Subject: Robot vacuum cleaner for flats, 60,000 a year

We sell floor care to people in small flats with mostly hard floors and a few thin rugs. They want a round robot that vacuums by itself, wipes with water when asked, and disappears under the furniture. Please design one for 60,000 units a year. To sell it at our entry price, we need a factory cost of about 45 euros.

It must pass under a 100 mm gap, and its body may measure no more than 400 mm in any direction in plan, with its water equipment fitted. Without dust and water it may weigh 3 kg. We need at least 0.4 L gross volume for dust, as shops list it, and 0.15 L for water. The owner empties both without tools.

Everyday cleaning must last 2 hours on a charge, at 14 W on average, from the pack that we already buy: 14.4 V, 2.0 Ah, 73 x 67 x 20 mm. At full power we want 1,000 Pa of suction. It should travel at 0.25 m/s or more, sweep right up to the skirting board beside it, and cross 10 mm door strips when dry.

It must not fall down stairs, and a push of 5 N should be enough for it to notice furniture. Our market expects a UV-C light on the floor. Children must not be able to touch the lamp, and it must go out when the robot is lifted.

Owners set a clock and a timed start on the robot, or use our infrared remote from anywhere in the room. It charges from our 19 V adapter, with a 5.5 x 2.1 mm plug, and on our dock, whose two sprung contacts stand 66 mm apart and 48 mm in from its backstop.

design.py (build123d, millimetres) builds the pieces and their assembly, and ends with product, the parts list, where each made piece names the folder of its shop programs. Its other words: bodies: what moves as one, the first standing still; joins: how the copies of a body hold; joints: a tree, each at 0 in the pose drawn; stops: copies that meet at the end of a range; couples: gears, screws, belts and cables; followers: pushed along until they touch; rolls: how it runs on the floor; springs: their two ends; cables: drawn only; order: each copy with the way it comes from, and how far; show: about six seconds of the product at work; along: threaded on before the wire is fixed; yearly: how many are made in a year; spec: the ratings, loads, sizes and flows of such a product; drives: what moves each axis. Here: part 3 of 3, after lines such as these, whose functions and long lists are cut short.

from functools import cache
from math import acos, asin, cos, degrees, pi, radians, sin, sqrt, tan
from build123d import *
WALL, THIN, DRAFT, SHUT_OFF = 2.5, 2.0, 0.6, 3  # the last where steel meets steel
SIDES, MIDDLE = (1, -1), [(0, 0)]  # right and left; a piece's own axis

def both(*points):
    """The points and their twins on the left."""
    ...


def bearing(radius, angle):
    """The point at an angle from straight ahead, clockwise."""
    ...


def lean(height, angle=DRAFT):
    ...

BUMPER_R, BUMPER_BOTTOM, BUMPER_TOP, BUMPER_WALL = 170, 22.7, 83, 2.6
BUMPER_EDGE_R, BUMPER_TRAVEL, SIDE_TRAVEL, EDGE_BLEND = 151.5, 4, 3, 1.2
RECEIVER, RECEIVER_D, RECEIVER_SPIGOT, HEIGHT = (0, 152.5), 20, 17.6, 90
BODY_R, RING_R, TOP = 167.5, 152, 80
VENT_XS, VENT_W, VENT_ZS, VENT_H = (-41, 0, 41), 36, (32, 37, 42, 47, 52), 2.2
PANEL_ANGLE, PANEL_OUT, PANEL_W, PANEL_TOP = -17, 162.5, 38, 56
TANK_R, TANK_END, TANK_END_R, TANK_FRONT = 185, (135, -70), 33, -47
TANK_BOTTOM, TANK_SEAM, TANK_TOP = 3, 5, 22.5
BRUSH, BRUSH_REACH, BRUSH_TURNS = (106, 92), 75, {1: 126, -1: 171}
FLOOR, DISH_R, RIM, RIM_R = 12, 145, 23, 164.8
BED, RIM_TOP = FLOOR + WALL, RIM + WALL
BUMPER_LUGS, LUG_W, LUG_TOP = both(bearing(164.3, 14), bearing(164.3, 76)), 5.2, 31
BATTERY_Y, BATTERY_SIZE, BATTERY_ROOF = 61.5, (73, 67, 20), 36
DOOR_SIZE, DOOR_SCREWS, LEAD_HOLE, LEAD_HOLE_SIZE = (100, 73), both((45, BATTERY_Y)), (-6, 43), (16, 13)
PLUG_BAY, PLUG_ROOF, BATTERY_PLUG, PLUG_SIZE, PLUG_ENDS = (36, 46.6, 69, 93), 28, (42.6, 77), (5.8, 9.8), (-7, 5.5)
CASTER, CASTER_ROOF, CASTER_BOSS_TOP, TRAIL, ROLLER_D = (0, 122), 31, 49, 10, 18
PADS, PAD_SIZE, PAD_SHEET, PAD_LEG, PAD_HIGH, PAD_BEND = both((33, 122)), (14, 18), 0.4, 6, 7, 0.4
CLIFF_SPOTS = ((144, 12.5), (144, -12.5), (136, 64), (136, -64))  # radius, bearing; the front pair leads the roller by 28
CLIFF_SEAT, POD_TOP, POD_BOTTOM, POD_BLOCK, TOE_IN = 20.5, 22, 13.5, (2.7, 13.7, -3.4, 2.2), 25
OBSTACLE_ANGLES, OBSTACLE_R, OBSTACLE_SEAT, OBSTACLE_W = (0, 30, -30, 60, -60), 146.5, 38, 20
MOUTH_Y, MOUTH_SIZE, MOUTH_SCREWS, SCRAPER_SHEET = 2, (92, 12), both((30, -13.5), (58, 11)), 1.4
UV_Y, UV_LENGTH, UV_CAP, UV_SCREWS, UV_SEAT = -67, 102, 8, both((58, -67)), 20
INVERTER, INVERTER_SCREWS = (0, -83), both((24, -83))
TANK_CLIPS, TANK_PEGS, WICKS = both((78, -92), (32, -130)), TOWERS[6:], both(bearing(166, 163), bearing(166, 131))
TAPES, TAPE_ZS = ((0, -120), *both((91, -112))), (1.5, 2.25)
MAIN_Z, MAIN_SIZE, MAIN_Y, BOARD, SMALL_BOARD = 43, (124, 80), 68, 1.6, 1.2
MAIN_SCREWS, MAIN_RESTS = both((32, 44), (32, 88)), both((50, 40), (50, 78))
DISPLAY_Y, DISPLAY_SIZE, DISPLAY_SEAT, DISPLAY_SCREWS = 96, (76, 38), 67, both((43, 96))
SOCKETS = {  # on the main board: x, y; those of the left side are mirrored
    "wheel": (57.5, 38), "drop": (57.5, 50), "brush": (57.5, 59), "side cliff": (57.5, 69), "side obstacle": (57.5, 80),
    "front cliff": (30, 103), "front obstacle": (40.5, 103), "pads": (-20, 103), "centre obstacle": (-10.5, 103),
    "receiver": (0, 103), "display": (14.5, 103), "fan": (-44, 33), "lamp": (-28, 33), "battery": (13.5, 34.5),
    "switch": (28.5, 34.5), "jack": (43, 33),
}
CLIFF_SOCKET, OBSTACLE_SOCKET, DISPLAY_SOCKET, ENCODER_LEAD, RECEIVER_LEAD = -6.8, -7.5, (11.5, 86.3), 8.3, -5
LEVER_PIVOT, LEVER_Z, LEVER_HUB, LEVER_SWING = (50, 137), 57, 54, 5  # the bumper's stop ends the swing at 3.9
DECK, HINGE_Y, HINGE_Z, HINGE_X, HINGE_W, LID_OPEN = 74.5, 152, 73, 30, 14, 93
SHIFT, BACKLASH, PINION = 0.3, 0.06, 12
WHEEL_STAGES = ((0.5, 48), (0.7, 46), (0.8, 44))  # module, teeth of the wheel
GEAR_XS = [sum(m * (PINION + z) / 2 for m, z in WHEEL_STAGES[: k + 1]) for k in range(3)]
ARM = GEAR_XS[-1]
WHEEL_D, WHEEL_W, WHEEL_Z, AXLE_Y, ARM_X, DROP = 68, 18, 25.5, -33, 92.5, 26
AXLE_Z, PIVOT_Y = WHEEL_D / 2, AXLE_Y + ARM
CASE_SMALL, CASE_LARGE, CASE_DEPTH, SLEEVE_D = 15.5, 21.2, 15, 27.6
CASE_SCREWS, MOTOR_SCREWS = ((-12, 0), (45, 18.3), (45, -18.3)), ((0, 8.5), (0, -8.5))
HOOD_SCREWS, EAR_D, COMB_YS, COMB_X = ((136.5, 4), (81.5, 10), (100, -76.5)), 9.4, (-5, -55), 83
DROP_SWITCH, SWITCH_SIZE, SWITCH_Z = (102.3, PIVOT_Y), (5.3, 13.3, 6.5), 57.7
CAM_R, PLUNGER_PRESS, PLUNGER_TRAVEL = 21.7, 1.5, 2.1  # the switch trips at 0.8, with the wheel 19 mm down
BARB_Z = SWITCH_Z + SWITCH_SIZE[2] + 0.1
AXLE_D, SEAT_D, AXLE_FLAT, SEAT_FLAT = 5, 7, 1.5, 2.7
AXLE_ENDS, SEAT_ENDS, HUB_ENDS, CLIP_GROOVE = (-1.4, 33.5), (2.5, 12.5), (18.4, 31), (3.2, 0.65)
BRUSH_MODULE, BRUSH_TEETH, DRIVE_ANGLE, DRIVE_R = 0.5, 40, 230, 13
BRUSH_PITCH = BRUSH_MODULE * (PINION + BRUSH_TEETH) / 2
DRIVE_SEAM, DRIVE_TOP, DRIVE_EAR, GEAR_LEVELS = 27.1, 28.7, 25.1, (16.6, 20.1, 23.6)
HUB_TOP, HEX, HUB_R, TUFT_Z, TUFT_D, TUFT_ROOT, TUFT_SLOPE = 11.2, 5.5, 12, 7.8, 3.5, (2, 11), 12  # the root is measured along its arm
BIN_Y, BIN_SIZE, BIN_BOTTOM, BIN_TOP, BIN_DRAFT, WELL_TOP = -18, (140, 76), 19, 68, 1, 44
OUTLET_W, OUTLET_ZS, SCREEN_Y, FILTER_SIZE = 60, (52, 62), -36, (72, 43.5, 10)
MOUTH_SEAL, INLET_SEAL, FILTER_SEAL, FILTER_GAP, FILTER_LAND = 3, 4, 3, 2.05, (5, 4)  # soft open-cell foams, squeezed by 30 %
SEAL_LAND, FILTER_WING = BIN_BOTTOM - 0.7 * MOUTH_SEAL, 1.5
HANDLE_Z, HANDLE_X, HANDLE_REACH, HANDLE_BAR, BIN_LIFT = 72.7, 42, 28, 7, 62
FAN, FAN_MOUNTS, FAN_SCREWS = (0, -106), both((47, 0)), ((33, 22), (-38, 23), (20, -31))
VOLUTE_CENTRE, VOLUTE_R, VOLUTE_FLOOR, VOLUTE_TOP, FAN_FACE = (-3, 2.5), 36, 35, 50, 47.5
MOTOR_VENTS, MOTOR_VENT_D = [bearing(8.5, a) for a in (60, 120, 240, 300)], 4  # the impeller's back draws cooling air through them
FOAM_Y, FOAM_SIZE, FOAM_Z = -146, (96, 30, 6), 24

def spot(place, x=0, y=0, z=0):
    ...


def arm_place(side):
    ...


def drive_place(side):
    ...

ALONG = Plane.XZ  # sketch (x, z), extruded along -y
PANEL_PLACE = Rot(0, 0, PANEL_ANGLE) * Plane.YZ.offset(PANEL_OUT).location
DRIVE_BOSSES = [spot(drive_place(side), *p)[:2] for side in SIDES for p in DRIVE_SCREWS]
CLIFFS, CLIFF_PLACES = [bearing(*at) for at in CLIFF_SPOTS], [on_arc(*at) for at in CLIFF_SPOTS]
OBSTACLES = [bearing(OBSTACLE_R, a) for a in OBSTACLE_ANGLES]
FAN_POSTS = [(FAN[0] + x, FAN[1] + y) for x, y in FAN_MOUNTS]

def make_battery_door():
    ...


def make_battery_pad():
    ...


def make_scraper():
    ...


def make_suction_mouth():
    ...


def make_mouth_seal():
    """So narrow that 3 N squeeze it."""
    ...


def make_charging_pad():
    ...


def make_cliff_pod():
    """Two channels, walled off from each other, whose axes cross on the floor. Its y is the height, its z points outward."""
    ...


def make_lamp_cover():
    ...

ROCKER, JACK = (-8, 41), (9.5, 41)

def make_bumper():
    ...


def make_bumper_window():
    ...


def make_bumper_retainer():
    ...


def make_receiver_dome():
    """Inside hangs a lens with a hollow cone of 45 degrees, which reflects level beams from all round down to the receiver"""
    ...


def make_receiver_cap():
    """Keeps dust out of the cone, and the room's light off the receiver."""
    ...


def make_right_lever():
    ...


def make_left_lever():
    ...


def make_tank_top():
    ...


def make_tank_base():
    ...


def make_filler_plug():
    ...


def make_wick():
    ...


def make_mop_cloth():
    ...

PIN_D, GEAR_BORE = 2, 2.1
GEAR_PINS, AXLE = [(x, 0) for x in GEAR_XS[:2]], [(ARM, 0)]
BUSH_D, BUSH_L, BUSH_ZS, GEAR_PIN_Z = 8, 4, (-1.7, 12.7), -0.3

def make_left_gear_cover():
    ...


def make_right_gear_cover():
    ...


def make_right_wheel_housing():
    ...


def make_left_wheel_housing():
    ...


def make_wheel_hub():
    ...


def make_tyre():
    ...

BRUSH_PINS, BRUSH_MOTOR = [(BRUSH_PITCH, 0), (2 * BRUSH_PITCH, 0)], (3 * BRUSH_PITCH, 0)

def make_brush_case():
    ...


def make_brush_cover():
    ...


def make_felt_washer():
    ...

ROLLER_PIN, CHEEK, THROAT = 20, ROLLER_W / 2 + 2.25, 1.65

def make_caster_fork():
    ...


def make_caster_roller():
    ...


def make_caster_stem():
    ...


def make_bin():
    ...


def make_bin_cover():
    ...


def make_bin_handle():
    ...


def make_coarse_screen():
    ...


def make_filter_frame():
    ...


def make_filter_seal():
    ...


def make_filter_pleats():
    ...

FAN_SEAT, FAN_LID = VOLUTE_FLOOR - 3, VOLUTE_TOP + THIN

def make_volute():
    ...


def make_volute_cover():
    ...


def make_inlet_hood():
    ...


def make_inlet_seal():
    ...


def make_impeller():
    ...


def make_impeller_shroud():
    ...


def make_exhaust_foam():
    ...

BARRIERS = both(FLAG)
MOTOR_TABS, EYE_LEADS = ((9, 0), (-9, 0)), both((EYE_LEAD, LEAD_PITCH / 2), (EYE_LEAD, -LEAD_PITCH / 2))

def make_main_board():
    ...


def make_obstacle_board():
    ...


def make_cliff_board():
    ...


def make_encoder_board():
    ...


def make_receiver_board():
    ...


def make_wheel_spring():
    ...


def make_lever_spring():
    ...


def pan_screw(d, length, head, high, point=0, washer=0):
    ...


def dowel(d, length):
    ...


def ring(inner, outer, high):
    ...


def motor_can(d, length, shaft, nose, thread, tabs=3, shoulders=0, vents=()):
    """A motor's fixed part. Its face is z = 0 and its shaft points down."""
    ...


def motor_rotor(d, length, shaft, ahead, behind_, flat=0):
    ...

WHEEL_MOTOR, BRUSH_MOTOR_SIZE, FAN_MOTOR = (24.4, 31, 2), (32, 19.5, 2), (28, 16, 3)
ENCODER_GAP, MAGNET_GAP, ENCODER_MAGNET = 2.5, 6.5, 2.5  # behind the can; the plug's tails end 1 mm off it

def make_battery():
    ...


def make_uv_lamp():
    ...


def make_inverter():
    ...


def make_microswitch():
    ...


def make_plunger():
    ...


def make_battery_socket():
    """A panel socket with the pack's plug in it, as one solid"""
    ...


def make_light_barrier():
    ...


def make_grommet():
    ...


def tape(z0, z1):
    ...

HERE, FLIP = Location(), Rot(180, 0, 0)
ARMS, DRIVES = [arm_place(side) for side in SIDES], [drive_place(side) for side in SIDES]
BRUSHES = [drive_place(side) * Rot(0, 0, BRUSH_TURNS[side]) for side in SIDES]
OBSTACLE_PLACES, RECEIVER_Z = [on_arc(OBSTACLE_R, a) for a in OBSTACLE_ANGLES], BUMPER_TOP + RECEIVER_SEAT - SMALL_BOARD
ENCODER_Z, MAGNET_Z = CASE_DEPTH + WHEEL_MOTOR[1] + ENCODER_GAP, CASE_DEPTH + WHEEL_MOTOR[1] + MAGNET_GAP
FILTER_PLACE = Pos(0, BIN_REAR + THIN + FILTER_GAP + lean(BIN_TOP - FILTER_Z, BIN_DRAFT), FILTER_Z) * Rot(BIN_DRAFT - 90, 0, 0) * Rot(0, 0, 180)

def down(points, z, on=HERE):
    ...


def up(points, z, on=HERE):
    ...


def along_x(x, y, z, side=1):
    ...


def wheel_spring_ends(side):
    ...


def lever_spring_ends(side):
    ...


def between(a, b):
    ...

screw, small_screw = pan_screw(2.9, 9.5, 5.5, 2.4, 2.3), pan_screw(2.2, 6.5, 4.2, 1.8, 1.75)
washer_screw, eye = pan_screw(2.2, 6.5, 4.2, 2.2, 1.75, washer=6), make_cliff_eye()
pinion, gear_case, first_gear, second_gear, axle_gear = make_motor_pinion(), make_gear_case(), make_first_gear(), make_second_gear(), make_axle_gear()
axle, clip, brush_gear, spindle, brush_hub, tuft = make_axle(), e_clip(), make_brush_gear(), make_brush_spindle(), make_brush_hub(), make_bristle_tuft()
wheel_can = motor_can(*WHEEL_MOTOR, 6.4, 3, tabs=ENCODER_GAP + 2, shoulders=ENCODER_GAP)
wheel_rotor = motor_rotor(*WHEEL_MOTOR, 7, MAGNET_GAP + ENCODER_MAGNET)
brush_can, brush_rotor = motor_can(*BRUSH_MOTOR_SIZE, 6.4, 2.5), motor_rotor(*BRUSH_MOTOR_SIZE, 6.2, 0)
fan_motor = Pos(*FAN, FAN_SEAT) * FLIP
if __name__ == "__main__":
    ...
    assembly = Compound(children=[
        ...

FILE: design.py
        *[place * small_screw for place in up(DISPLAY_SCREWS, DISPLAY_SEAT - BOARD)],  # Display screw
        HERE * make_bumper(),  # Bumper-1
        HERE * make_bumper_window(),  # Bumper window-1
        HERE * make_bumper_retainer(),  # Bumper retainer-1
        *[place * small_screw for place in up(BUMPER_LUGS, BUMPER_BOTTOM - THIN)],  # Retainer screw
        Pos(*RECEIVER, BUMPER_TOP) * make_receiver_dome(),  # Receiver dome-1
        Pos(*RECEIVER, BUMPER_TOP) * make_receiver_cap(),  # Receiver cap-1
        Pos(*RECEIVER, RECEIVER_Z) * make_receiver_board(),  # Receiver board-1
        HERE * make_right_lever(),  # Right bumper lever-1
        HERE * make_left_lever(),  # Left bumper lever-1
        *[place * washer_screw for place in down(both(LEVER_PIVOT), LEVER_Z + 3.3)],  # Lever screw
        *[between(*lever_spring_ends(side)) * make_lever_spring() for side in SIDES],  # Lever spring
        *[place * make_light_barrier() for place in down(BARRIERS, MAIN_Z + BOARD)],  # Light barrier
        Pos(0, 0, MAIN_Z) * make_main_board(),  # Main board-1
        *[place * small_screw for place in down(MAIN_SCREWS, MAIN_Z + BOARD)],  # Board screw
        *[place * Pos(0, 0, OBSTACLE_SEAT) * make_obstacle_board() for place in OBSTACLE_PLACES],  # Obstacle sensor board
        *[place * small_screw for place in down(OBSTACLES, OBSTACLE_SEAT + SMALL_BOARD)],  # Obstacle screw
        *[place * Rot(0, 0, 180) * ALONG.location * make_cliff_pod() for place in CLIFF_PLACES],  # Cliff pod
        *[place * Rot(0, 0, 180) * eye for place in CLIFF_PLACES],  # Cliff emitter
        *[place * eye for place in CLIFF_PLACES],  # Cliff detector
        *[place * Pos(0, 0, POD_TOP) * make_cliff_board() for place in CLIFF_PLACES],  # Cliff sensor board
        *[place * pan_screw(2.2, 8, 4.2, 1.8, 1.75) for place in down(CLIFFS, POD_TOP + SMALL_BOARD)],  # Cliff screw
        Pos(0, BATTERY_Y, FLOOR + THIN) * make_battery(),  # Battery-1
        Pos(0, BATTERY_Y + 10, BATTERY_ROOF - 3) * make_battery_pad(),  # Battery pad-1
        Pos(*BATTERY_PLUG, PLUG_ROOF) * make_battery_socket(),  # Battery socket-1
        HERE * make_battery_door(),  # Battery door-1
        *[place * small_screw for place in up(DOOR_SCREWS, FLOOR)],  # Door screw
        *[place * make_charging_pad() for place in down(PADS, FLOOR)],  # Charging pad
        Pos(0, UV_Y, BED + UV_CAP / 2) * make_uv_lamp(),  # UV lamp-1
        HERE * make_lamp_cover(),  # Lamp cover-1
        Pos(*INVERTER) * make_inverter(),  # Lamp inverter-1
        *[place * small_screw for place in down(UV_SCREWS + INVERTER_SCREWS, UV_SEAT + 1.6)],  # Lamp screw
        HERE * make_suction_mouth(),  # Suction mouth-1
        HERE * make_scraper(),  # Scraper-1
        *[place * small_screw for place in up(MOUTH_SCREWS, FLOOR - 1.5)],  # Mouth screw
        Pos(0, 0, SEAL_LAND) * make_mouth_seal(),  # Mouth seal-1
        *[arm * gear_case for arm in ARMS],  # Gear case
        ARMS[0] * make_right_gear_cover(),  # Right gear cover-1
        ARMS[1] * make_left_gear_cover(),  # Left gear cover-1
        *[place * small_screw for arm in ARMS for place in up(CASE_SCREWS, 0, arm)],  # Case screw
        *[arm * Pos(0, 0, -6.5) * dowel(4, 10) for arm in ARMS],  # Arm pivot pin
        *[place * dowel(PIN_D, 16) for arm in ARMS for place in down(GEAR_PINS, GEAR_PIN_Z, arm)],  # Wheel gear pin
        *[arm * Pos(ARM, 0, z) * ring(AXLE_D, BUSH_D, BUSH_L) for arm in ARMS for z in BUSH_ZS],  # Axle bush
        *[arm * Pos(0, 0, CASE_DEPTH) * wheel_can for arm in ARMS],  # Wheel motor
        *[arm * Pos(0, 0, CASE_DEPTH) * wheel_rotor for arm in ARMS],  # Wheel motor rotor
        *[place * pan_screw(3, 5, 5.6, 2.4) for arm in ARMS for place in up(MOTOR_SCREWS, CASE_DEPTH - THIN, arm)],  # Wheel motor screw
        *[arm * Pos(0, 0, ENCODER_Z) * Rot(0, 0, 90 + 90 * side) * make_encoder_board() for arm, side in zip(ARMS, SIDES)],  # Encoder board
        *[arm * Pos(0, 0, MAGNET_Z) * ring(1.98, 11, ENCODER_MAGNET) for arm in ARMS],  # Encoder magnet
        *[arm * Pos(0, 0, 12.5) * FLIP * pinion for arm in ARMS],  # Wheel pinion
        *[arm * Pos(GEAR_XS[0], 0) * first_gear for arm in ARMS],  # First gear
        *[arm * Pos(GEAR_XS[1], 0) * second_gear for arm in ARMS],  # Second gear
        *[arm * Pos(ARM, 0) * axle_gear for arm in ARMS],  # Axle gear
        *[arm * Pos(ARM, 0) * axle for arm in ARMS],  # Axle
        *[arm * Pos(ARM, 0) * make_wheel_hub() for arm in ARMS],  # Wheel hub
        *[arm * Pos(ARM, 0) * make_tyre() for arm in ARMS],  # Tyre
        *[arm * Pos(ARM, 0, HUB_ENDS[1] + 0.03) * clip for arm in ARMS],  # Axle clip
        HERE * make_right_wheel_housing(),  # Right wheel housing-1
        HERE * make_left_wheel_housing(),  # Left wheel housing-1
        *[place * screw for place in down(both(*HOOD_SCREWS), AXLE_Z + THIN)],  # Wheel housing screw
        *[between(*wheel_spring_ends(side)) * make_wheel_spring() for side in SIDES],  # Suspension spring
        *[place * make_microswitch() for place in down(both(DROP_SWITCH), SWITCH_Z)],  # Wheel drop switch
        *[place * make_plunger() for place in down(both(DROP_SWITCH), SWITCH_Z)],  # Drop switch plunger
        *[drive * make_brush_case() for drive in DRIVES],  # Brush case
        *[drive * make_brush_cover() for drive in DRIVES],  # Brush cover
        *[place * screw for place in down(DRIVE_BOSSES, DRIVE_TOP)],  # Drive screw
        *[place * dowel(PIN_D, 14) for drive in DRIVES for place in down(BRUSH_PINS, BED, drive)],  # Brush gear pin
        *[drive * Pos(*at, z) * brush_gear for drive in DRIVES for at, z in zip(BRUSH_PINS, GEAR_LEVELS[1:])],  # Brush gear
        *[drive * Pos(*BRUSH_MOTOR, DRIVE_TOP) * brush_can for drive in DRIVES],  # Brush motor
        *[drive * Pos(*BRUSH_MOTOR, DRIVE_TOP) * brush_rotor for drive in DRIVES],  # Brush motor rotor
        *[place * pan_screw(2.5, 4, 5, 2.1) for drive in DRIVES for place in up(MOTOR_SCREWS, DRIVE_SEAM, drive * Pos(*BRUSH_MOTOR))],  # Brush motor screw
        *[drive * Pos(*BRUSH_MOTOR, DRIVE_TOP - 1.7) * FLIP * pinion for drive in DRIVES],  # Brush pinion
        *[brush * spindle for brush in BRUSHES],  # Brush spindle
        *[brush * Pos(0, 0, HUB_TOP) * make_felt_washer() for brush in BRUSHES],  # Felt washer
        *[brush * brush_hub for brush in BRUSHES],  # Brush hub
        *[brush * Rot(0, 0, 120 * k) * tuft for brush in BRUSHES for k in range(3)],  # Bristle tuft
        *[place * small_screw for place in up(both(BRUSH), 5.7)],  # Brush screw
        Pos(*CASTER) * make_caster_fork(),  # Caster fork-1

        Pos(*CASTER) * make_caster_stem(),  # Caster stem-1
        Pos(*CASTER, CASTER_BOSS_TOP + 0.23) * clip,  # Caster clip-1
        along_x(0, CASTER[1] - TRAIL, ROLLER_D / 2) * make_caster_roller(),  # Caster roller-1
        along_x(-ROLLER_PIN / 2, CASTER[1] - TRAIL, ROLLER_D / 2) * dowel(PIN_D, ROLLER_PIN),  # Roller pin-1
        HERE * make_bin(),  # Dust bin-1
        HERE * make_bin_cover(),  # Bin cover-1
        Pos(0, BIN_Y, HANDLE_Z) * make_bin_handle(),  # Bin handle-1
        *[along_x(HANDLE_X - 2.2, BIN_Y, HANDLE_Z, side) * dowel(PIN_D, 8) for side in SIDES],  # Handle pin
        Pos(0, SCREEN_Y, BIN_BOTTOM + THIN) * ALONG.location * make_coarse_screen(),  # Coarse screen-1
        FILTER_PLACE * make_filter_frame(),  # Filter frame-1
        FILTER_PLACE * make_filter_pleats(),  # Filter pleats-1
        FILTER_PLACE * Pos(0, 0, -FILTER_SEAL) * make_filter_seal(),  # Filter seal-1
        Pos(*FAN) * make_volute(),  # Fan volute-1
        Pos(*FAN) * make_volute_cover(),  # Volute cover-1
        Pos(*FAN) * make_inlet_hood(),  # Inlet hood-1
        Pos(0, FAN[1] + FAN_FACE + INLET_SEAL - 0.1) * ALONG.location * make_inlet_seal(),  # Inlet seal-1
        *[place * small_screw for place in down(FAN_SCREWS, FAN_LID, Pos(*FAN))],  # Volute screw
        fan_motor * motor_can(*FAN_MOTOR, 8, 3, tabs=0, vents=MOTOR_VENTS),  # Fan motor-1
        fan_motor * motor_rotor(*FAN_MOTOR, 13, 0, flat=1),  # Fan motor rotor-1
        *[place * pan_screw(3, 5, 5.6, 2.4) for place in down(MOTOR_SCREWS, FAN_SEAT + THIN, Pos(*FAN))],  # Fan motor screw
        Pos(*FAN) * make_impeller(),  # Impeller-1
        Pos(*FAN) * make_impeller_shroud(),  # Impeller shroud-1
        *[place * make_grommet() for place in down(FAN_POSTS, VOLUTE_FLOOR)],  # Fan grommet
        *[place * washer_screw for place in down(FAN_POSTS, VOLUTE_FLOOR + 4)],  # Fan screw
        Pos(0, FOAM_Y + FOAM_SIZE[2] / 2, FOAM_Z + FOAM_SIZE[1] / 2) * ALONG.location * make_exhaust_foam(),  # Exhaust foam-1
        HERE * make_tank_top(),  # Tank top-1
        HERE * make_tank_base(),  # Tank base-1
        HERE * make_filler_plug(),  # Filler plug-1
        *[place * make_wick() for place in down(WICKS, TAPE_ZS[0])],  # Seep wick
        *[place * tape(TAPE_ZS[1], TANK_BOTTOM) for place in down(TAPES, 0)],  # Hook tape
        *[place * tape(*TAPE_ZS) for place in down(TAPES, 0)],  # Loop tape
        HERE * make_mop_cloth(),  # Mop cloth-1
    ])


# ---- Product
def copies(name, last, first=1):
    return [f"{name}-{k}" for k in range(first, last + 1)]


def share(name, each, k):
    """The copies of the right (k = 1) or the left (k = 2) side."""
    return copies(name, each * k, each * (k - 1) + 1)


def made(name, material, finish, folder=None, **more):
    return {name: {"folder": folder or name.lower().replace(" ", "_"), "material": material, "finish": finish, **more}}


def bought(names, what, **more):
    return {name: {"bought": what, **more} for name in names.split(", ")}


def tapped(d, pitch):
    return [{"male": False, "d": d, "pitch": pitch, "from": [x, y, 0], "to": [x, y, 3.6]} for x, y in MOTOR_SCREWS]


def put(names, way=None, travel=40, **more):
    names = [names] if isinstance(names, str) else names
    return {"put": names, **({"from": way, "travel": travel} if way else {}), **more}


def group(name, *steps):
    return {"group": name, "steps": list(steps)}


def hinge(name, on, moves, at, axis, **more):
    return {"name": name, "type": "hinge", "on": on, "moves": moves, "at": at, "axis": axis, **more}


def slide(name, at, axis, travel, **more):
    return {"name": name, "type": "slide", "on": "frame", "moves": name, "at": at, "axis": axis, "range": list(travel), **more}


def lead(d, finish, *corners, to="frame"):
    """A lead through its corners, each rounded to 3.5 diameters; its last point is on the body "to"."""
    points = [Vector(p) for p in corners]
    ways = [(b - a).normalized() for a, b in zip(points, points[1:])]
    through = [(points[0], ways[0])]
    for corner, before, after in zip(points[1:], ways, ways[1:]):
        reach = 3.5 * d * tan(radians(before.get_angle(after)) / 2)
        through += [(corner - before * reach, before), (corner + after * reach, after)]
    if to != "frame":
        through = through[:-2]
    rounded = [["frame", [round(v, 2) for v in p], [round(v, 3) for v in w]] for p, w in through]
    return {"d": d, "finish": finish, "through": [*rounded, [to, list(points[-1]), list(ways[-1])]]}


def harness(d, colours, pitches, *corners, to="frame", flat=False):
    """Leads that lie side by side, a pitch apart, at each end, and on their way close together and one above the other, unless flat."""
    leads, last, (start, end) = [], len(corners) - 1, map(Vector, pitches)
    way, rise = (end, 0) if flat else (start.normalized() * d, d)
    rows = [start, start, *[way] * (last - 3), end, end]
    for n, colour in enumerate(colours):
        shifts = [(row + Vector(0, 0, rise if 0 < i < last else 0)) * (n - (len(colours) - 1) / 2) for i, row in enumerate(rows)]
        leads.append(lead(d, f"{colour} plastic", *[Vector(p) + shift for p, shift in zip(corners, shifts)], to=to))
    return leads


def across(place, pitch):
    return Vector(spot(place, pitch)) - place.position


def on_side(side, *points):
    return [(side * x, y, z) for x, y, z in points]


def socket(name, z, side=1):
    """Out of a socket of the main board, and straight up to z."""
    x, y = SOCKETS[name]
    return (side * x, y, MAIN_Z + BOARD), (side * x, y, z)


def drop_to(end, z):
    return (*end[:2], z), end


def sensor_harness(name, side, place, plug, z0, z1, *way):
    pitches = side * Vector(COLUMN) if name.startswith("side") else ROW, across(place, 2)  # the sockets along the left edge face the other way
    return harness(1, SENSOR, pitches, *socket(name, z0, side), *on_side(side, *way), *drop_to(spot(place, 0, *plug), z1))


ROW, COLUMN, WIDE_ROW, POWER_ROW = (2, 0, 0), (0, 2, 0), (2.5, 0, 0), (3.96, 0, 0)  # from pin to pin in JST PH, XH and VH plugs
FINE_ROW, FINE_COLUMN = (1.5, 0, 0), (0, 1.5, 0)  # and in JST ZH plugs
PAIR, SENSOR, PACK = ("red", "black"), ("red", "yellow", "black"), ("black", "white", "red")
CLIFF_PLUG, OBSTACLE_PLUG = (CLIFF_SOCKET, POD_TOP + SMALL_BOARD), (OBSTACLE_SOCKET, OBSTACLE_SEAT + SMALL_BOARD)
BLACK, GLOSS, SMOKED, WHITE, GREEN = "black plastic", "#101012 plastic", "smoked black glass", "white plastic", "green plastic"
POM = "acetal (POM)"
WHEEL_MOTOR_NAME = "DC motor RS-370 12 V 2.5 W, 5,000 rpm, with knurled shaft, rear shaft, insulating shoulders and suppression capacitor"
BRUSH_MOTOR_NAME = "DC motor RF-500 12 V 1 W, 5,600 rpm, with knurled shaft and suppression capacitor"
FAN_MOTOR_NAME = "vented brushless fan motor 14.4 V 18 W, 13,000 rpm, with knurled D-shaft, ball bearings, PWM driver, thermal cut-out and Hall speed sensor"
ABOVE, BELOW, RIGHT, LEFT, AHEAD, ASTERN = [0, 0, 1], [0, 0, -1], [1, 0, 0], [-1, 0, 0], [0, 1, 0], [0, -1, 0]
OUTWARD = [cos(radians(PANEL_ANGLE)), sin(radians(PANEL_ANGLE)), 0]
HANDS = ((1, 1, "right"), (2, -1, "left"))

pieces = {
    **made("Chassis", "ABS", BLACK), **made("Top housing", "ABS", GLOSS), **made("Switch panel", "ABS", BLACK),
    **made("Lid face", "acrylic", "gloss black glass"), **made("Lid frame", "ABS", GLOSS), **made("Hinge clamp", "steel DC01", "blackened steel"),
    **made("Light mask", "ABS", GLOSS), **made("Diffuser film", "PC", WHITE), **made("Light reflector", "ABS", WHITE),
    **made("Bumper", "ABS", "#1c1c1f plastic"), **made("Bumper window", "PC", SMOKED), **made("Bumper retainer", "ABS", BLACK),
    **made("Receiver dome", "PC", SMOKED), **made("Receiver cap", "ABS", "#242428 plastic"),
    **made("Right bumper lever", POM, BLACK), **made("Left bumper lever", POM, BLACK),
    **made("Lever spring", "stainless steel 304", "stainless steel"), **made("Suspension spring", "spring steel", "zinc steel"),
    **made("Main board", "FR4", GREEN), **made("Display board", "FR4", GREEN), **made("Obstacle sensor board", "FR4", GREEN),
    **made("Cliff sensor board", "FR4", GREEN), **made("Encoder board", "FR4", GREEN), **made("Receiver board", "FR4", GREEN),
    **made("Cliff pod", "ABS", BLACK), **made("Battery door", "ABS", BLACK), **made("Battery pad", "foam", "dark grey foam"),
    **made("Charging pad", "brass C260", "nickel"), **made("Lamp cover", "ABS", BLACK), **made("Suction mouth", "ABS", BLACK),
    **made("Scraper", "rubber NR", "grey rubber"), **made("Mouth seal", "foam", "dark grey foam"), **made("Inlet seal", "foam", "dark grey foam"),
    **made("Gear case", "ABS", BLACK), **made("Right gear cover", "ABS", BLACK), **made("Left gear cover", "ABS", BLACK),
    **made("Wheel pinion", POM, WHITE, "motor_pinion"), **made("Brush pinion", POM, WHITE, "motor_pinion"),
    **made("First gear", "PA6", "ivory plastic"), **made("Second gear", POM, WHITE), **made("Axle gear", "PA6", "ivory plastic"),
    **made("Axle", "stainless steel 303", "stainless steel"), **made("Wheel hub", "ABS", BLACK), **made("Tyre", "TPE", "dark grey rubber"),
    **made("Right wheel housing", "ABS", BLACK), **made("Left wheel housing", "ABS", BLACK),
    **made("Brush case", "PA6", BLACK), **made("Brush cover", "PA6", BLACK), **made("Brush gear", "PA6", "ivory plastic"),
    **made("Brush spindle", POM, WHITE), **made("Felt washer", "felt", "grey felt"), **made("Brush hub", "TPU", BLACK),
    **made("Caster fork", POM, BLACK), **made("Caster roller", "PA6", WHITE), **made("Caster stem", "stainless steel 304", "stainless steel"),
    **made("Dust bin", "ABS", "clear"), **made("Bin cover", "ABS", "clear"), **made("Bin handle", "ABS", "grey plastic"),  # clear ABS is MABS
    **made("Coarse screen", "PP", "grey plastic"), **made("Filter frame", "ABS", WHITE), **made("Filter seal", "foam", "dark grey foam"),
    **made("Fan volute", "PC-ABS", BLACK), **made("Volute cover", "PC-ABS", BLACK), **made("Inlet hood", "PC-ABS", BLACK),
    **made("Impeller", "PC-ABS", "grey plastic"), **made("Impeller shroud", "PC-ABS", "grey plastic"), **made("Exhaust foam", "foam", "black foam"),
    **made("Tank top", "ABS", SMOKED), **made("Tank base", "ABS", "#1c1c1f plastic"), **made("Filler plug", "silicone", "#d9731f rubber"),
    **made("Seep wick", "felt", "dark grey felt"), **made("Mop cloth", "fabric", "#bcd2e8 fabric"),
    **bought("Housing screw, Wheel housing screw, Drive screw", "TAPPING 2.9x9.5"),
    **bought("Clamp screw", "TAPPING 2.2x6.5", finish="blackened steel"),
    **bought("Display screw, Retainer screw, Board screw, Obstacle screw, Door screw, Lamp screw", "TAPPING 2.2x6.5"), **bought("Cliff screw", "TAPPING 2.2x8"),
    **bought("Mouth screw, Case screw, Brush screw, Volute screw", "TAPPING 2.2x6.5"),
    **bought("Lever screw, Fan screw", "washer-head tapping screw 2.2 x 6.5", material="steel", finish="zinc steel", grams=0.3,
             threads=[{"male": True, "d": 2.2, "pitch": -0.8, "from": [0, 0, 0], "to": [0, 0, -6.5]}]),
    **bought("Wheel motor screw, Fan motor screw", "ISO7045 M3x5"), **bought("Brush motor screw", "ISO7045 M2.5x4"),  # with a nylon locking patch
    **bought("Axle clip, Caster clip", "DIN6799 3.2"), **bought("Jack nut", "ISO4035 M8x1"),
    **bought("Wheel gear pin", "ISO2338 2x16"), **bought("Brush gear pin", "ISO2338 2x14"), **bought("Roller pin", "ISO2338 2x20"),
    # Pins and motor shafts that only their fit holds are knurled; the knurls are drawn smooth
    **bought("Arm pivot pin", "steel hinge pin 4 x 10, knurled at one end", material="steel", finish="zinc steel", grams=1),
    **bought("Hinge pin", "steel hinge pin 3 x 22, knurled in the middle", material="steel", finish="zinc steel", grams=1.2),
    **bought("Handle pin", "steel hinge pin 2 x 8, knurled at one end", material="steel", finish="zinc steel", grams=0.2),
    **bought("Lid magnet", "MAGNET 8x2"), **bought("Rocker switch", "SWITCH rocker", finish=BLACK), **bought("Charging jack", "JACK 5.5x2.1", finish=BLACK),
    **bought("Axle bush", "oiled sintered bush ISO 2795 5 x 8 x 4", material="sintered bronze", finish="bronze", grams=0.8),
    **bought("Wheel motor", WHEEL_MOTOR_NAME, material="steel", finish="zinc steel", grams=37, threads=tapped(3, 0.5)),
    **bought("Wheel motor rotor", WHEEL_MOTOR_NAME, material="steel", finish="steel", grams=15),
    **bought("Brush motor", BRUSH_MOTOR_NAME, material="steel", finish="zinc steel", grams=32, threads=tapped(2.5, 0.45)),
    **bought("Brush motor rotor", BRUSH_MOTOR_NAME, material="steel", finish="steel", grams=13),
    **bought("Fan motor", FAN_MOTOR_NAME, material="steel", finish="zinc steel", grams=36, threads=tapped(3, 0.5)),
    **bought("Fan motor rotor", FAN_MOTOR_NAME, material="steel", finish="steel", grams=14),
    **bought("Encoder magnet", "encoder magnet disc 11 x 2.5, 8 poles", material="ferrite", finish="dark grey plastic", grams=1),
    **bought("Battery", "lithium-ion battery pack 4S 18650, 14.4 V 2.0 Ah, with protection board and thermistor",
             material="steel", finish="blue plastic", grams=200),
    **bought("Battery socket", "keyed panel socket with its plug, 3 poles at 2.5 pitch, 5 A", material="PA6", finish=WHITE, grams=1),
    **bought("UV lamp", "cold cathode UV-C lamp 5 x 100, 1.5 W, with end caps", material="glass", finish="clear", grams=6),
    **bought("Lamp inverter", "potted inverter for cold cathode lamps, 14.4 V 2 W", material="ABS", finish=BLACK, grams=12),
    **bought("Wheel drop switch", "sealed microswitch 13.3 x 5.3 for sliding cams, 2.1 travel, 30 V 0.1 A", material="PBT-GF30", finish=BLACK, grams=1),
    **bought("Drop switch plunger", "sealed microswitch 13.3 x 5.3 for sliding cams, 2.1 travel, 30 V 0.1 A", material=POM, finish=WHITE, grams=0.05),
    **bought("Light barrier", "slotted light barrier ITR9608", material="PC", finish=BLACK, grams=1),
    **bought("Cliff emitter", "infrared LED 3 mm, 940 nm, 20 mA", material="PC", finish="clear", grams=0.15),
    **bought("Cliff detector", "phototransistor 3 mm SFH 309 FA, with daylight filter", material="PC", finish=BLACK, grams=0.15),
    **bought("Touch spring", "tinned touch key spring 9 x 12 free length, with spiral head and solder leg", material="phosphor bronze", finish="nickel", grams=0.4),
    **bought("Fan grommet", "rubber grommet 4.5 x 6.5 x 9", material="rubber", finish="black rubber", grams=0.4),
    **bought("Bristle tuft", "tuft of nylon bristles, 60 long, with a fused head", material="PA6", finish=BLACK, grams=0.4, flexible=True),
    **bought("Filter pleats", "pleated HEPA filter media H11", material="felt", finish="white felt", grams=4),
    **bought("Hook tape, Loop tape", "hook and loop tape 50 x 20", material="fabric", finish="black fabric", grams=0.4),
}

bodies = {
    "frame": ["Chassis-1"],
    "lid": ["Lid face-1", "Lid frame-1", *copies("Hinge pin", 2), "Lid magnet-1"],
    "bumper": ["Bumper-1", "Bumper window-1", "Bumper retainer-1", *copies("Retainer screw", 4), "Receiver dome-1", "Receiver cap-1", "Receiver board-1"],
    "caster": ["Caster fork-1", "Caster stem-1", "Caster clip-1", "Roller pin-1"],
    "roller": ["Caster roller-1"],
    "impeller": ["Fan motor rotor-1", "Impeller-1", "Impeller shroud-1"],
    "bin": ["Dust bin-1", "Bin cover-1", *copies("Handle pin", 2), "Coarse screen-1", "Filter frame-1", "Filter pleats-1", "Filter seal-1"],
    "handle": ["Bin handle-1"],
}
joints = [
    hinge("lid", "frame", "lid", [0, HINGE_Y, HINGE_Z], LEFT, range=[0, LID_OPEN]),  # two magnets keep it shut, its weight open
    slide("bumper", [*RECEIVER, RIM], ASTERN, (0, BUMPER_TRAVEL)),  # it also gives 3 mm to either side, which trips that side's lever alone
    hinge("caster swivel", "frame", "caster", [*CASTER, CASTER_ROOF + 9], ABOVE),  # stem and thrust ring are greased
    hinge("caster roller", "caster", "roller", [0, CASTER[1] - TRAIL, ROLLER_D / 2], RIGHT),
    hinge("fan", "frame", "impeller", [*FAN, FAN_SEAT], ABOVE),
    slide("bin", [0, BIN_Y, WELL_TOP], ABOVE, (0, BIN_LIFT), comes_out=True, after={"lid": LID_OPEN}, holds_by="hand"),
    hinge("bin handle", "bin", "handle", [0, BIN_Y, HANDLE_Z], RIGHT, range=[0, 180], after={"lid": LID_OPEN}, holds_by="hand"),
]
# Welds are ultrasonic, and their energy directors aren't drawn
joins = [
    ["Lid face-1", "Lid frame-1", "glue"], ["Lid magnet-1", "Lid frame-1", "glue"], ["Lid magnet-2", "Top housing-1", "glue"],
    ["Diffuser film-1", "Light mask-1", "glue"], ["Receiver cap-1", "Receiver dome-1", "glue"], ["Rocker switch-1", "Switch panel-1", "snap"],
    ["Bumper window-1", "Bumper-1", "glue"], ["Receiver dome-1", "Bumper-1", "glue"], ["Receiver board-1", "Receiver dome-1", "glue"],
    ["Battery pad-1", "Chassis-1", "glue"], ["Battery socket-1", "Chassis-1", "snap"], ["Mouth seal-1", "Chassis-1", "glue"],
    ["Caster stem-1", "Caster fork-1", "press"], ["Roller pin-1", "Caster fork-1", "snap"],
    ["Bin cover-1", "Dust bin-1", "snap"], ["Filter pleats-1", "Filter frame-1", "glue"], ["Filter seal-1", "Filter frame-1", "glue"],
    ["Impeller-1", "Fan motor rotor-1", "press"], ["Impeller shroud-1", "Impeller-1", "weld"],
    ["Inlet hood-1", "Volute cover-1", "weld"], ["Inlet seal-1", "Inlet hood-1", "glue"],
    ["Tank top-1", "Tank base-1", "weld"], ["Tank base-1", "Chassis-1", "snap"], ["Filler plug-1", "Tank base-1", "press"],
    *[[spring, "Display board-1", "solder"] for spring in copies("Touch spring", 3)],
    *[[f"Cliff {eye}-{k}", f"Cliff sensor board-{k}", "solder"] for eye in ("emitter", "detector") for k in range(1, 5)],
    *[[wick, "Tank base-1", "press"] for wick in copies("Seep wick", 4)],
    *[[strip, "Tank base-1", "glue"] for strip in copies("Hook tape", 3)],
    *[[strip, "Mop cloth-1", "sew"] for strip in copies("Loop tape", 3)],
]
stops = [
    {"joint": "lid", "at": 0, "between": ["Lid frame-1", "Top housing-1"]},
    {"joint": "lid", "at": LID_OPEN, "between": ["Lid frame-1", "Top housing-1"]},
    {"joint": "bin", "at": 0, "between": ["Dust bin-1", "Chassis-1"]},
    {"joint": "bumper", "at": 0, "between": ["Bumper-1", "Chassis-1"]},
    {"joint": "bumper", "at": BUMPER_TRAVEL, "between": ["Bumper-1", "Chassis-1"]},
]
drives = [{"joint": "fan", "by": ["Fan motor-1", "Fan motor rotor-1"], "rated": 0.01, "peak": 0.025, "speed": 13000 * 6}]
couples, followers, springs, modules, cables = [], [], [], [], []

for k, side, hand in HANDS:
    arm, drive, Hand = arm_place(side), drive_place(side), hand.title()
    inboard, outboard = [-side, 0, 0], [side, 0, 0]
    case, cover, hood, lever = f"Gear case-{k}", f"{Hand} gear cover-1", f"{Hand} wheel housing-1", f"{Hand} bumper lever-1"
    switch, plunger = f"Wheel drop switch-{k}", f"Drop switch plunger-{k}"
    bushes, pins = share("Axle bush", 2, k), share("Wheel gear pin", 2, k)
    brush_pins, (slow, fast), tufts = share("Brush gear pin", 2, k), share("Brush gear", 2, k), share("Bristle tuft", 3, k)
    bodies |= {
        f"{hand} arm": [case, cover, *bushes, *pins, f"Arm pivot pin-{k}", f"Wheel motor-{k}", f"Encoder board-{k}",
                        *share("Case screw", 3, k), *share("Wheel motor screw", 2, k)],
        f"{hand} wheel": [f"{name}-{k}" for name in ("Axle", "Axle gear", "Wheel hub", "Tyre", "Axle clip")],
        f"{hand} second gear": [f"Second gear-{k}"],
        f"{hand} first gear": [f"First gear-{k}"],
        f"{hand} wheel rotor": [f"Wheel motor rotor-{k}", f"Wheel pinion-{k}", f"Encoder magnet-{k}"],
        f"{hand} brush": [f"Brush spindle-{k}", f"Brush hub-{k}", f"Brush screw-{k}", *tufts],
        f"{hand} brush slow gear": [slow],
        f"{hand} brush fast gear": [fast],
        f"{hand} brush rotor": [f"Brush motor rotor-{k}", f"Brush pinion-{k}"],
        f"{hand} lever": [lever],
        f"{hand} plunger": [plunger],
    }
    wheel_train = [(f"{hand} wheel", ARM, f"Axle gear-{k}"), (f"{hand} second gear", GEAR_XS[1], f"Second gear-{k}"),
                   (f"{hand} first gear", GEAR_XS[0], f"First gear-{k}"), (f"{hand} wheel rotor", 0, f"Wheel pinion-{k}")]
    brush_train = [(f"{hand} brush", f"Brush spindle-{k}"), (f"{hand} brush slow gear", slow),
                   (f"{hand} brush fast gear", fast), (f"{hand} brush rotor", f"Brush pinion-{k}")]
    joints += [
        hinge(f"{hand} suspension", "frame", f"{hand} arm", spot(arm, z=CASE_DEPTH), RIGHT, range=[0, DROP], lifted=True),
        *[hinge(name, f"{hand} arm", name, spot(arm, x, z=8), RIGHT) for name, x, _ in wheel_train],
        *[hinge(name, "frame", name, spot(drive, n * BRUSH_PITCH, z=21), [0, 0, side]) for n, (name, _) in enumerate(brush_train)],
        hinge(f"{hand} lever", "frame", f"{hand} lever", [side * LEVER_PIVOT[0], LEVER_PIVOT[1], LEVER_Z], [0, 0, side], range=[-LEVER_SWING, 0]),
        slide(f"{hand} plunger", [side * DROP_SWITCH[0], DROP_SWITCH[1], SWITCH_Z], ABOVE, (0, PLUNGER_TRAVEL)),
    ]
    couples += [{"follows": b[0], "drive": a[0], "ratio": -count / PINION, "between": [b[-1], a[-1]]}
                for train, counts in ((wheel_train, [z for _, z in WHEEL_STAGES[::-1]]), (brush_train, [BRUSH_TEETH] * 3))
                for a, b, count in zip(train, train[1:], counts)]
    drives += [
        {"joint": f"{hand} wheel", "by": [f"Wheel motor-{k}", f"Wheel motor rotor-{k}"], "rated": 0.15, "peak": 0.5, "speed": 80 * 6},
        {"joint": f"{hand} brush", "by": [f"Brush motor-{k}", f"Brush motor rotor-{k}"], "rated": 0.04, "peak": 0.15, "speed": 150 * 6},
    ]
    followers += [{"joint": f"{hand} lever", "between": [lever, "Bumper-1"], "toward": 1},
                  {"joint": f"{hand} plunger", "between": [plunger, cover], "toward": -1}]
    stops += [{"joint": f"{hand} plunger", "at": at, "between": [plunger, switch]} for at in (0, PLUNGER_TRAVEL)]
    stops += [{"joint": f"{hand} lever", "at": 0, "between": [lever, "Chassis-1"]}]
    stops += [{"joint": f"{hand} suspension", "at": at, "between": [cover, hood]} for at in (0, DROP)]
    for name, body, (a, b) in (("Suspension spring", "arm", wheel_spring_ends(side)), ("Lever spring", "lever", lever_spring_ends(side))):
        springs += [{"copy": f"{name}-{k}", "from": [f"{hand} {body}", a], "to": ["frame", b]}]
    joins += [[a, b, "press"] for a, b in (
        (bushes[0], cover), (bushes[1], case), (pins[0], case), (pins[1], case), (f"Arm pivot pin-{k}", cover),
        (f"Wheel pinion-{k}", f"Wheel motor rotor-{k}"), (f"Encoder magnet-{k}", f"Wheel motor rotor-{k}"),
        (f"Axle gear-{k}", f"Axle-{k}"), (f"Wheel hub-{k}", f"Axle-{k}"),
        (f"Brush pinion-{k}", f"Brush motor rotor-{k}"), *[(pin, f"Brush case-{k}") for pin in brush_pins],
        (f"Hinge pin-{k}", "Lid frame-1"), (f"Handle pin-{k}", "Bin cover-1"))]
    joins += [[f"Brush hub-{k}", tuft, "overmould"] for tuft in tufts]
    joins += [[f"Tyre-{k}", f"Wheel hub-{k}", "overmould"], [f"Encoder board-{k}", f"Wheel motor-{k}", "solder"],
              [f"Light barrier-{k}", "Main board-1", "solder"], [switch, hood, "snap"], [f"Charging pad-{k}", "Chassis-1", "snap"]]
    modules += [
        group(f"{hand} axle", put(f"Axle-{k}"), put(f"Axle gear-{k}", inboard, 20)),
        group(f"{hand} cover", put(cover), put(bushes[0], outboard, 10), put(f"Arm pivot pin-{k}", inboard, 15)),
        group(f"{hand} wheel", put(f"Wheel hub-{k}"), put(f"Tyre-{k}", in_place="poured")),  # overmoulded
        group(f"{hand} arm", put(case), put([bushes[1], *pins], inboard, 25), put([f"Wheel motor-{k}", f"Wheel motor rotor-{k}"], outboard),
              put(share("Wheel motor screw", 2, k), inboard, 25), put(f"Wheel pinion-{k}", inboard, 20), put(f"Encoder board-{k}", outboard, 15),
              put(f"Encoder magnet-{k}", outboard, 10), put(f"First gear-{k}", inboard, 20), put(f"@{hand} axle", inboard),
              put(f"Second gear-{k}", inboard, 20), put(f"@{hand} cover", inboard, 15), put(share("Case screw", 3, k), inboard, 15),
              put(f"@{hand} wheel", outboard, 25), put(f"Axle clip-{k}", AHEAD, 6, path=[[0, 6, 0], [side * 10, 0, 0]])),
        group(f"{hand} brush motor", put(f"Brush cover-{k}"), put([f"Brush motor-{k}", f"Brush motor rotor-{k}"], ABOVE, 15),
              put(share("Brush motor screw", 2, k), BELOW, 15), put(f"Brush pinion-{k}", BELOW, 10)),
        group(f"{hand} brush drive", put(f"Brush case-{k}"), put(brush_pins, ABOVE, 20), put(f"Brush spindle-{k}", ABOVE, 25),
              put(slow, ABOVE, 20), put(fast, ABOVE, 20), put(f"@{hand} brush motor", ABOVE, 15)),
        group(f"{hand} brush", put(tufts), put(f"Brush hub-{k}", in_place="poured")),  # overmoulded
    ]

# Rails and harnesses
#   Battery 14.4 V 29 Wh: pack - socket in its bay - J1 - 4 A fuse - J2 - rocker - motor rail; J1 and J2 bear 10 A, all drives stalled take 3.7 A.
#   It runs 2 hours on the quiet setting (14 W, of which the fan 6 W), and 1 hour at full suction with the lamp on (28 W).
#   Charge 19 V: jack J3 or pads J4 - a diode each - charger chip, 0.6 A and 16.8 V, which needs neither controller nor rocker - fuse - pack.
#   5 V 1 A from a buck converter: display, buzzer. 3.3 V 0.3 A from a regulator: controller, infrared emitters, encoders, receiver.
#   Wheel motors, limited to 0.66 A: a DRV8870 bridge each, which also brakes; J10, J11 carry motor and encoder. Drop switches: J12, J13.
#   Brush motors, 0.4 A stalled: low-side switches, J14, J15. Fan, 1.3 A: fixed supply, speed pulses out and in, J5.
#   Lamp inverter, 0.15 A: low-side switch, which either drop switch holds off by wire, J6.
#   Cliff boards J16 to J19, obstacle boards J20 to J24, receiver J7, display and keys J8. The rocker cuts all drives; there is no stop button.
#   Only sockets with like pins share a plug: JST PH 2 brushes, PH 3 cliff and obstacle boards, PH 5 wheels,
#   ZH 2 drop switches, ZH 3 receiver, ZH 5 display, ZH 6 lamp (outer poles only), XH 2 jack and pads, XH 4 fan, VH 2 rocker, VH 3 battery.
#   Each harness ends in a keyed plug at its board; the plugs' housings aren't drawn
for k, side, hand in HANDS:
    lead_z, encoder_x = AXLE_Z + ENCODER_LEAD, ARM_X + ENCODER_Z + SMALL_BOARD
    switch_x, switch_y, switch_z = *DROP_SWITCH, BARB_Z + 2.2
    motor_tabs = spot(DRIVES[k - 1], *BRUSH_MOTOR, DRIVE_TOP + BRUSH_MOTOR_SIZE[1] + 3)
    pad_leg, pad_z = (side * PADS[0][0], PADS[0][1] - PAD_SIZE[1] / 2 + 0.2, FLOOR + PAD_HIGH), 59.5 + side
    to_wheel = on_side(side, (84, 49, 63), (134, 47, 63), (151, PIVOT_Y, 60), (151, PIVOT_Y, lead_z), (encoder_x, PIVOT_Y, lead_z))
    to_switch = on_side(side, (114, 52, switch_z), (114, switch_y, switch_z), (switch_x + 0.45, switch_y, switch_z))
    cables += [
        *harness(0.9, ("blue", "red", "yellow", "black", "orange")[::side], (COLUMN, FINE_COLUMN), *socket("wheel", 63, side), *to_wheel, to=f"{hand} arm"),
        *harness(1, ("green", "black"), (FINE_COLUMN, (0, 10, 0)), *socket("drop", switch_z, side), *to_switch),
        *harness(1, PAIR, (COLUMN, across(DRIVES[k - 1], 2 * MOTOR_TABS[0][0])), *socket("brush", 55.5, side), *drop_to(motor_tabs, 55.5)),
        *sensor_harness("side cliff", side, CLIFF_PLACES[k + 1], CLIFF_PLUG, 58, 58),
        *sensor_harness("front cliff", side, CLIFF_PLACES[k - 1], CLIFF_PLUG, 56.5, 38, (27, 118, 55)),  # under the sweep of the lid's toe
        *sensor_harness("side obstacle", side, OBSTACLE_PLACES[k + 2], OBSTACLE_PLUG, 57, 55),
        *sensor_harness("front obstacle", side, OBSTACLE_PLACES[k], OBSTACLE_PLUG, 56.5, 51, (41, 123, 51.5)),  # 4 mm under the lever
        lead(1.2, f"{PAIR[k - 1]} plastic", *[(x - side * WIDE_ROW[0] / 2, y, z) for x, y, z in socket("pads", pad_z)], *drop_to(pad_leg, pad_z)),
        lead(1.2, WHITE, *on_side(side, (16, INVERTER[1], BED + 11), (16, INVERTER[1], 30), *drop_to((UV_LENGTH / 2 - 4, UV_Y, BED + UV_CAP), 30))),
    ]
rocker_tabs, jack_tabs = spot(PANEL_PLACE, ROCKER[0] - 2.4, ROCKER[1], -15), spot(PANEL_PLACE, JACK[0], JACK[1] + 3.25, -10.5)
plug_x, receiver_y = BATTERY_PLUG[0], RECEIVER[1] + RECEIVER_LEAD
cables += [
    *harness(1.2, PACK, ((0, 1.3, 0), (1.3, 0, 0)), (BATTERY_SIZE[0] / 2, 88.5, 25), (plug_x, 88.5, 25), (plug_x, 88.5, 15),
             *drop_to((*BATTERY_PLUG, PLUG_ROOF + PLUG_ENDS[0]), 15), flat=True),
    *harness(1.5, PACK, (POWER_ROW, (0, 2.5, 0)), *socket("battery", 66.5), (*LEAD_HOLE, 66.5), (*LEAD_HOLE, 40.3),
             *drop_to((*BATTERY_PLUG, PLUG_ROOF + PLUG_ENDS[1]), 40.3), flat=True),
    *harness(1.5, ("red", "red"), (-Vector(POWER_ROW), (0, 0, 7)), *socket("switch", 66.5),
             (COMB_X, 28, 63), (COMB_X, -78, 63), (118, -78, 63), (130, -86, 63), (138, -78, ROCKER[1]), rocker_tabs),
    *harness(1.2, PAIR[::-1], (-Vector(WIDE_ROW), Vector(OUTWARD) * -2.4), *socket("jack", 59.5),
             (COMB_X, 27, 57), (COMB_X, -75, 57), (141, -75, 57), *drop_to(jack_tabs, 57)),
    *harness(1.2, ("black", "red", "blue", "yellow"), (WIDE_ROW, (0, 0, 1.5)), *socket("fan", 62),
             (-COMB_X, 28, 62), (-COMB_X, -82, 62), (-COMB_X, -90, 27), (-34, -96, 27), (-13.2, FAN[1] + 4.6, 27)),
    *harness(1, PAIR, (5 * Vector(FINE_ROW), (4, 0, 0)), *socket("lamp", 56.5), (-COMB_X, 25, 56.5), (-COMB_X, -75, 56.5), (-COMB_X + 3, -77, 34),
             *drop_to((-6, INVERTER[1], BED + 11), 32)),
    *sensor_harness("centre obstacle", 1, OBSTACLE_PLACES[0], OBSTACLE_PLUG, 56, 52),
    # Service loops over the main board let the bumper and the housing be held 100 mm off their seats while they are plugged in
    *harness(0.8, SENSOR, (FINE_ROW, -Vector(FINE_ROW)), *socket("receiver", 61.5), (-10, 68, 61.5), (-36, 72, 61.5), (-34, 110, 62.3), (0, 124, 61),
             (0, receiver_y, 60), (0, receiver_y, RECEIVER_Z), to="bumper"),
    *harness(0.9, ("red", "blue", "green", "white", "black"), (FINE_ROW, -Vector(COLUMN)), *socket("display", 57.5), (21, 88, 57.5), (21, 60, 56), (-22, 60, 54),
             (-22, DISPLAY_SOCKET[1], 52), *drop_to((*DISPLAY_SOCKET, DISPLAY_SEAT - BOARD), 52)),
]

# The harnesses are plugged in before the housing and the bumper go on, and the pack's before the door; no step says so
order = [
    *modules,
    *[group(f"cliff sensor {k}", put(f"Cliff pod-{k}"), put([f"Cliff emitter-{k}", f"Cliff detector-{k}"], [*bearing(1, angle), 0], 10),
            put(f"Cliff sensor board-{k}", ABOVE, 10)) for k, (_, angle) in enumerate(CLIFF_SPOTS, 1)],
    group("roller", put("Caster roller-1"), put("Roller pin-1", RIGHT, 25)),
    group("caster", put("Caster fork-1"), put("@roller", BELOW, 25), put("Caster stem-1", ABOVE, 15)),
    group("impeller", put("Impeller-1"), put("Impeller shroud-1", ABOVE, 10)),
    group("inlet", put("Volute cover-1"), put("Inlet hood-1", ABOVE, 10), put("Inlet seal-1", AHEAD, 10)),
    group("fan", put("Fan volute-1"), put(["Fan motor-1", "Fan motor rotor-1"], BELOW, 20), put(copies("Fan motor screw", 2), ABOVE, 25),
          put("@impeller", ABOVE, 20), put("@inlet", ABOVE, 15), put(copies("Volute screw", 3), ABOVE, 25), put(copies("Fan grommet", 2), BELOW, 10)),
    group("main board", put("Main board-1"), put(copies("Light barrier", 2), ABOVE, 15)),
    group("panel", put("Switch panel-1"), put(["Rocker switch-1", "Charging jack-1"], OUTWARD, 25), put("Jack nut-1", [-v for v in OUTWARD], 20)),
    group("mask", put("Light mask-1"), put("Diffuser film-1", BELOW, 15), put("Light reflector-1", BELOW, 15)),
    group("display", put("Display board-1"), put(copies("Touch spring", 3), ABOVE, 10)),
    group("housing", put("Top housing-1"), put("Lid magnet-2", ABOVE, 10), put("@mask", BELOW, 60), put("@display", BELOW, 60),
          put(copies("Display screw", 2), BELOW, 60), put("@panel", BELOW)),
    group("filter", put("Filter frame-1"), put("Filter pleats-1", AHEAD, 15), put("Filter seal-1", ASTERN, 10)),
    group("bin cover", put("Bin cover-1"), put("Bin handle-1", ABOVE, 10), put("Handle pin-1", RIGHT, 12), put("Handle pin-2", LEFT, 12)),
    group("bin", put("Dust bin-1"), put("@filter", [0, -lean(1, BIN_DRAFT), 1], 55), put("Coarse screen-1", ABOVE, 55), put("@bin cover", ABOVE, 25)),
    group("lid", put("Lid frame-1"), put("Lid magnet-1", BELOW, 10), put("Hinge pin-1", RIGHT, 25), put("Hinge pin-2", LEFT, 25), put("Lid face-1", ABOVE, 10)),
    group("receiver", put("Receiver dome-1"), put("Receiver cap-1", ABOVE, 10), put("Receiver board-1", BELOW, 10)),
    group("bumper", put("Bumper-1"), put("Bumper window-1", AHEAD, 60), put("@receiver", ABOVE, 15)),
    group("cloth", put("Mop cloth-1"), put(copies("Loop tape", 3), ABOVE, 5)),
    group("tank", put("Tank base-1"), put("Tank top-1", ABOVE, 25),
          put([*copies("Seep wick", 4), "Filler plug-1", *copies("Hook tape", 3)], BELOW, 12), put("@cloth", BELOW, 10)),
    put("Chassis-1"),
    put([*copies("Charging pad", 2), "Battery pad-1", "Battery socket-1", "Scraper-1", "@caster"], BELOW, 45), put("Caster clip-1", LEFT, 10),
    put("Suction mouth-1", BELOW, 15), put(copies("Mouth screw", 4), BELOW, 15),
    put([*[f"@cliff sensor {k}" for k in range(1, 5)], "UV lamp-1", "Lamp inverter-1", "Mouth seal-1", "Exhaust foam-1"], ABOVE, 55),
    put("Lamp cover-1", ABOVE, 55), put([*copies("Cliff screw", 4), *copies("Lamp screw", 4)], ABOVE, 55),
    put(["@right arm", "@left arm"], ABOVE, 70), put(["Right wheel housing-1", "Left wheel housing-1"], ABOVE),
    put([*copies("Wheel housing screw", 6), *copies("Suspension spring", 2)], ABOVE, 50),
    *[put([f"Wheel drop switch-{k}", f"Drop switch plunger-{k}"], ABOVE, 20) for k in (1, 2)],
    put(["@right brush drive", "@left brush drive", "@fan"], ABOVE, 65), put(copies("Drive screw", 6), ABOVE, 55),
    put([*copies("Fan screw", 2), *copies("Obstacle sensor board", 5), "@main board"], ABOVE, 45),
    put([*copies("Obstacle screw", 5), *copies("Board screw", 4), "Right bumper lever-1", "Left bumper lever-1"], ABOVE, 45),
    put(copies("Lever spring", 2), ABOVE, 15), put(copies("Lever screw", 2), ABOVE, 25),
    put("@housing", ABOVE, 55), put(copies("Housing screw", 8), BELOW, 65), put("@bin", ABOVE, 65),
    put("@lid", ABOVE, 35), put(copies("Hinge clamp", 2), ABOVE, 10), put(copies("Clamp screw", 4), ABOVE, 15),
    put("@bumper", ABOVE, 65), put(["Bumper retainer-1", "Battery-1", *copies("Felt washer", 2)], BELOW, 35),
    put([*copies("Retainer screw", 4), "Battery door-1"], BELOW, 25), put(copies("Door screw", 2), BELOW, 15),
    put(["@right brush", "@left brush"], BELOW, 15), put(copies("Brush screw", 2), BELOW, 15), put("@tank", BELOW, 25),
]

product = {
    "name": "Round robot vacuum cleaner and mop",
    "yearly": 60000,
    "pieces": pieces, "bodies": bodies, "joins": joins, "joints": joints, "stops": stops, "couples": couples, "followers": followers,
    "springs": springs, "drives": drives, "cables": cables, "order": order,
    "rolls": {"along": AHEAD, "wheels": [["right wheel", "Tyre-1"], ["left wheel", "Tyre-2"], ["caster roller", "Caster roller-1"]]},
    "show": [
        {"move": {"roll": 350, "right brush": 1080, "left brush": 1080, "fan": 3600}, "seconds": 2, "steady": True},
        {"move": {"bumper": BUMPER_TRAVEL}, "seconds": 0.3},
        {"move": {"bumper": 0, "roll": 250, "right brush": 1440, "left brush": 1440, "fan": 5040}, "seconds": 0.8},
        {"move": {"lid": LID_OPEN}, "seconds": 1},
        {"move": {"bin handle": 90}, "seconds": 0.4},
        {"move": {"bin": BIN_LIFT}, "seconds": 0.7},
        {"move": {"bin": 0}, "seconds": 0.6},
        {"move": {"bin handle": 0}, "seconds": 0.3},
        {"move": {"lid": 0}, "seconds": 0.8},
    ],
    "spec": {
        "size": [None, BUMPER_R + TANK_R, HEIGHT], "grams": 2600, "volts": 14.4, "watts": 14, "run_hours": 2,
        # Water has no valve and no open passage: it seeps through the four wicks into the cloth, so only air is listed
        "flows": [{"of": "air", "bar": 0.01, "in": [0, MOUTH_Y, FLOOR], "out": [0, -BODY_R + 1.5, VENT_ZS[2]]}],
    },
}
